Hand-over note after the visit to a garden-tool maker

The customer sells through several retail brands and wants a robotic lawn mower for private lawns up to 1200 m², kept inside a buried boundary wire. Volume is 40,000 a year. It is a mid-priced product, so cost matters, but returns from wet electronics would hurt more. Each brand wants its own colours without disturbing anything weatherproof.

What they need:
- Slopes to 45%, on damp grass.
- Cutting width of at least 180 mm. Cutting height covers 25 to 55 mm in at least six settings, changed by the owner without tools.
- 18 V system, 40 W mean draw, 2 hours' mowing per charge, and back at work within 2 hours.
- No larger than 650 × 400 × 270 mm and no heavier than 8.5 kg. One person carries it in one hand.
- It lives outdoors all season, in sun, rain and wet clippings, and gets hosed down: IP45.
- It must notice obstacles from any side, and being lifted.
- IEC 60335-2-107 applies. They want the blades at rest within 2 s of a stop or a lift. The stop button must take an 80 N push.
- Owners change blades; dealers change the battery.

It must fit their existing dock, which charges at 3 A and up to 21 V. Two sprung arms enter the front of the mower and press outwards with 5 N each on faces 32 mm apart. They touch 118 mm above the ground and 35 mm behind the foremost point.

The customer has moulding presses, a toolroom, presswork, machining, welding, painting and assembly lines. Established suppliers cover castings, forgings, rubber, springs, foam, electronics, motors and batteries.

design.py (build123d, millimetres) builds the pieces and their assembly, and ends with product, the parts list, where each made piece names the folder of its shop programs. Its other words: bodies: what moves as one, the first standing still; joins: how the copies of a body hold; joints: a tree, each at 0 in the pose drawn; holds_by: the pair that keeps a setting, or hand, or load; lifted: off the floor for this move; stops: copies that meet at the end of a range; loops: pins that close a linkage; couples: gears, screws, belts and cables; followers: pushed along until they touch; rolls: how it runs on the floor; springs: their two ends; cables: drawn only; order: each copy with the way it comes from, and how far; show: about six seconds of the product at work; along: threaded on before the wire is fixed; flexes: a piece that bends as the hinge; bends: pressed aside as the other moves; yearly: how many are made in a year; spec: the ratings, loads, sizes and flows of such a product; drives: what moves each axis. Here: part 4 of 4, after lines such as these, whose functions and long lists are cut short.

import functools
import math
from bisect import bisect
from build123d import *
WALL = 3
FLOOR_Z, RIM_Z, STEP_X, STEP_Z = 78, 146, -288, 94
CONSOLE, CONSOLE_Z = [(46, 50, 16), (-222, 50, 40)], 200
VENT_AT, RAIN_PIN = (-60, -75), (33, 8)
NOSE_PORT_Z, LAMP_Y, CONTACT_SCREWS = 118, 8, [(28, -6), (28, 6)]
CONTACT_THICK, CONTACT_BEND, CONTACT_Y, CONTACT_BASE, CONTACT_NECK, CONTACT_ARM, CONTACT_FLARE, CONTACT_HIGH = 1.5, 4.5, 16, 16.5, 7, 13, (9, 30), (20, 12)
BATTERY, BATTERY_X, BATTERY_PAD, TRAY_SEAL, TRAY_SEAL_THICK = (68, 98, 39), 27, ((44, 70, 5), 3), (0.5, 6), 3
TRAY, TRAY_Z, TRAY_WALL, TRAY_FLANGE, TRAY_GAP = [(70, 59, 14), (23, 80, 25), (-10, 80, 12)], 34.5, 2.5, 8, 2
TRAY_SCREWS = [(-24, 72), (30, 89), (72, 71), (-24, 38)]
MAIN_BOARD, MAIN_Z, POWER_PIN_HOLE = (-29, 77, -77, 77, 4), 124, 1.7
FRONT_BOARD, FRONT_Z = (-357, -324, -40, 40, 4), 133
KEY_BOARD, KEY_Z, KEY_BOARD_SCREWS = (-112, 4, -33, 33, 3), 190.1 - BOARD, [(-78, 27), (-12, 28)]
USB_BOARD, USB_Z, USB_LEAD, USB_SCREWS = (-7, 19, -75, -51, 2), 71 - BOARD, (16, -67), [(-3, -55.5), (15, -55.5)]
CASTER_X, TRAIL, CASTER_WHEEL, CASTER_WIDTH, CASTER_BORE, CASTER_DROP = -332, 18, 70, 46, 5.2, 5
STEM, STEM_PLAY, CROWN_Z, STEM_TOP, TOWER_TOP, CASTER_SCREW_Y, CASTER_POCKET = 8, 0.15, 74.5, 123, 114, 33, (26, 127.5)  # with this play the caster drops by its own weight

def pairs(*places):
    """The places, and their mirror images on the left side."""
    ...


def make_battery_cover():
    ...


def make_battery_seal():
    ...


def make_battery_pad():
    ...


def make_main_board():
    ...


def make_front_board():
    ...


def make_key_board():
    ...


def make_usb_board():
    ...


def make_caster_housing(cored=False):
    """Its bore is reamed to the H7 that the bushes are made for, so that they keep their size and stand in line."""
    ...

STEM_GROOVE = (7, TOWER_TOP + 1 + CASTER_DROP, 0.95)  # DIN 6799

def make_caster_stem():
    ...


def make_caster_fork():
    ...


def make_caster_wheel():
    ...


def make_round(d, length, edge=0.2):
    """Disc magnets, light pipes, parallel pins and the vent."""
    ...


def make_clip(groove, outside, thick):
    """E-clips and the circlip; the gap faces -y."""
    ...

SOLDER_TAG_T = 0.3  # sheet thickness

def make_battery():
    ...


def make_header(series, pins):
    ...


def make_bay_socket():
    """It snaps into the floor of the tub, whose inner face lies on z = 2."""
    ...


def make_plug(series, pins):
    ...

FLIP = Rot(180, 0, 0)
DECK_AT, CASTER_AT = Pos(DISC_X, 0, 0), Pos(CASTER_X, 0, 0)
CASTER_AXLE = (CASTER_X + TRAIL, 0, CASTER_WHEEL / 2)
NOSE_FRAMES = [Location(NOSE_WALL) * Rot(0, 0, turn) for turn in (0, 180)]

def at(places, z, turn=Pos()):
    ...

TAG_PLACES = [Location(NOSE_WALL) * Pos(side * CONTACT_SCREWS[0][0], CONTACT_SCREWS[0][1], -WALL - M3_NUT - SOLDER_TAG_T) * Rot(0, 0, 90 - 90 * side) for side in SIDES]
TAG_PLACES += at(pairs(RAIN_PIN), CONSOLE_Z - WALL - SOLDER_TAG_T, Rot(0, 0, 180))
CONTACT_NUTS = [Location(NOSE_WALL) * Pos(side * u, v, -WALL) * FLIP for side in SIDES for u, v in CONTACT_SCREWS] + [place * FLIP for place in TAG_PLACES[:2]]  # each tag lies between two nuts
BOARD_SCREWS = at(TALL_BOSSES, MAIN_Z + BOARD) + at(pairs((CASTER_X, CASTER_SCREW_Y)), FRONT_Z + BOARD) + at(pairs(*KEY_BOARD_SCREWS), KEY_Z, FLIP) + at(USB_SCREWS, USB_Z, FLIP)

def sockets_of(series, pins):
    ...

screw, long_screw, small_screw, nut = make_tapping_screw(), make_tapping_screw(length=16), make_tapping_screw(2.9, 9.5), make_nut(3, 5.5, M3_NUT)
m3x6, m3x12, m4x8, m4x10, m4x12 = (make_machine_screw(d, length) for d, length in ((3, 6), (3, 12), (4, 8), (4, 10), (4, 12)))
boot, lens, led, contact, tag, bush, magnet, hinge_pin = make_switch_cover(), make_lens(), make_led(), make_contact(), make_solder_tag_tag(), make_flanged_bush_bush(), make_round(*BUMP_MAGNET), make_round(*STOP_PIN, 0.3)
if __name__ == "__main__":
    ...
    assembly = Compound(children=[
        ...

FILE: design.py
        *[place * m3x6 for place in at(pairs(RAIN_PIN), CONSOLE_Z)],  # Rain pin
        *[place * nut for place in at(pairs(RAIN_PIN), CONSOLE_Z - WALL - SOLDER_TAG_T, FLIP)],  # Rain nut
        *[place * Pos(LAMP_Y, 0, 0) * lens for place in NOSE_FRAMES],  # Lens
        *[place * Pos(LAMP_Y, 0, -WALL - 1) * led for place in NOSE_FRAMES],  # Headlight LED
        *[place * Pos(CONTACT_Y, 0, 0) * contact for place in NOSE_FRAMES],  # Contact
        *[place * Pos(u, v, CONTACT_THICK) * m3x12 for place in NOSE_FRAMES for u, v in CONTACT_SCREWS],  # Contact screw
        *[place * nut for place in CONTACT_NUTS],  # Contact nut
        *[place * tag for place in TAG_PLACES],  # Solder tag
        Pos(0, 0, MAIN_Z) * make_main_board(),  # Main board-1
        Pos(0, 0, FRONT_Z) * make_front_board(),  # Front board-1
        Pos(0, 0, KEY_Z) * make_key_board(),  # Key board-1
        Pos(0, 0, USB_Z) * make_usb_board(),  # USB board-1
        *[place * small_screw for place in BOARD_SCREWS],  # Board screw
        *[place * make_header("XH", 2) for place in sockets_of("XH", 2)],  # Header XH2
        *[place * make_header("XH", 4) for place in sockets_of("XH", 4)],  # Header XH4
        *[place * make_header("XH", 8) for place in sockets_of("XH", 8)],  # Header XH8
        *[place * make_header("XH", 12) for place in sockets_of("XH", 12)],  # Header XH12
        *[place * make_header("VH", 2) for place in sockets_of("VH", 2)],  # Header VH2
        *[place * make_header("VH", 3) for place in sockets_of("VH", 3)],  # Header VH3
        *[place * make_header("VH", 8) for place in sockets_of("VH", 8)],  # Header VH8
        *[place * make_bay_socket() for place in sockets_of("VL", 3)],  # Header VL3
        *[place * make_plug("VL", 3) for place in sockets_of("VL", 3)],  # Plug VL3
        *[place * make_plug("XH", 2) for place in sockets_of("XH", 2)],  # Plug XH2
        *[place * make_plug("XH", 4) for place in sockets_of("XH", 4)],  # Plug XH4
        *[place * make_plug("XH", 8) for place in sockets_of("XH", 8)],  # Plug XH8
        *[place * make_plug("XH", 12) for place in sockets_of("XH", 12)],  # Plug XH12
        *[place * make_plug("VH", 2) for place in sockets_of("VH", 2)],  # Plug VH2
        *[place * make_plug("VH", 3) for place in sockets_of("VH", 3)],  # Plug VH3
        *[place * make_plug("VH", 8) for place in sockets_of("VH", 8)],  # Plug VH8
        Pos(BATTERY_X, 0, TRAY_Z + TRAY_WALL) * make_battery(),  # Battery-1
        Pos(BATTERY_X, 0, FLOOR_Z - BATTERY_PAD[1]) * make_battery_pad(),  # Battery pad-1
        Pos() * make_battery_cover(),  # Battery cover-1
        Pos(0, 0, FLOOR_Z - TRAY_GAP) * make_battery_seal(),  # Battery seal-1
        *[place * screw for place in at(pairs(*TRAY_SCREWS), FLOOR_Z - TRAY_GAP - WALL, FLIP)],  # Tray screw
        CASTER_AT * make_caster_housing(),  # Caster housing-1
        *[place * screw for place in at(pairs((CASTER_X, CASTER_SCREW_Y)), STEP_Z - WALL, FLIP)],  # Caster screw
        *[CASTER_AT * place * bush for place in (Pos(0, 0, STEP_Z - WALL) * FLIP, Pos(0, 0, TOWER_TOP))],  # Caster bush
        CASTER_AT * make_caster_stem(),  # Caster stem-1
        CASTER_AT * Pos(0, 0, STEM_GROOVE[1]) * make_clip(7, 14, 0.9),  # Stem clip-1
        CASTER_AT * Pos(0, 0, STEM_TOP) * make_round(6, 3),  # Lift magnet-1
        CASTER_AT * make_caster_fork(),  # Caster fork-1
        Pos(CASTER_AXLE) * Rot(-90, 0, 0) * make_caster_wheel(),  # Caster wheel-1
    ])
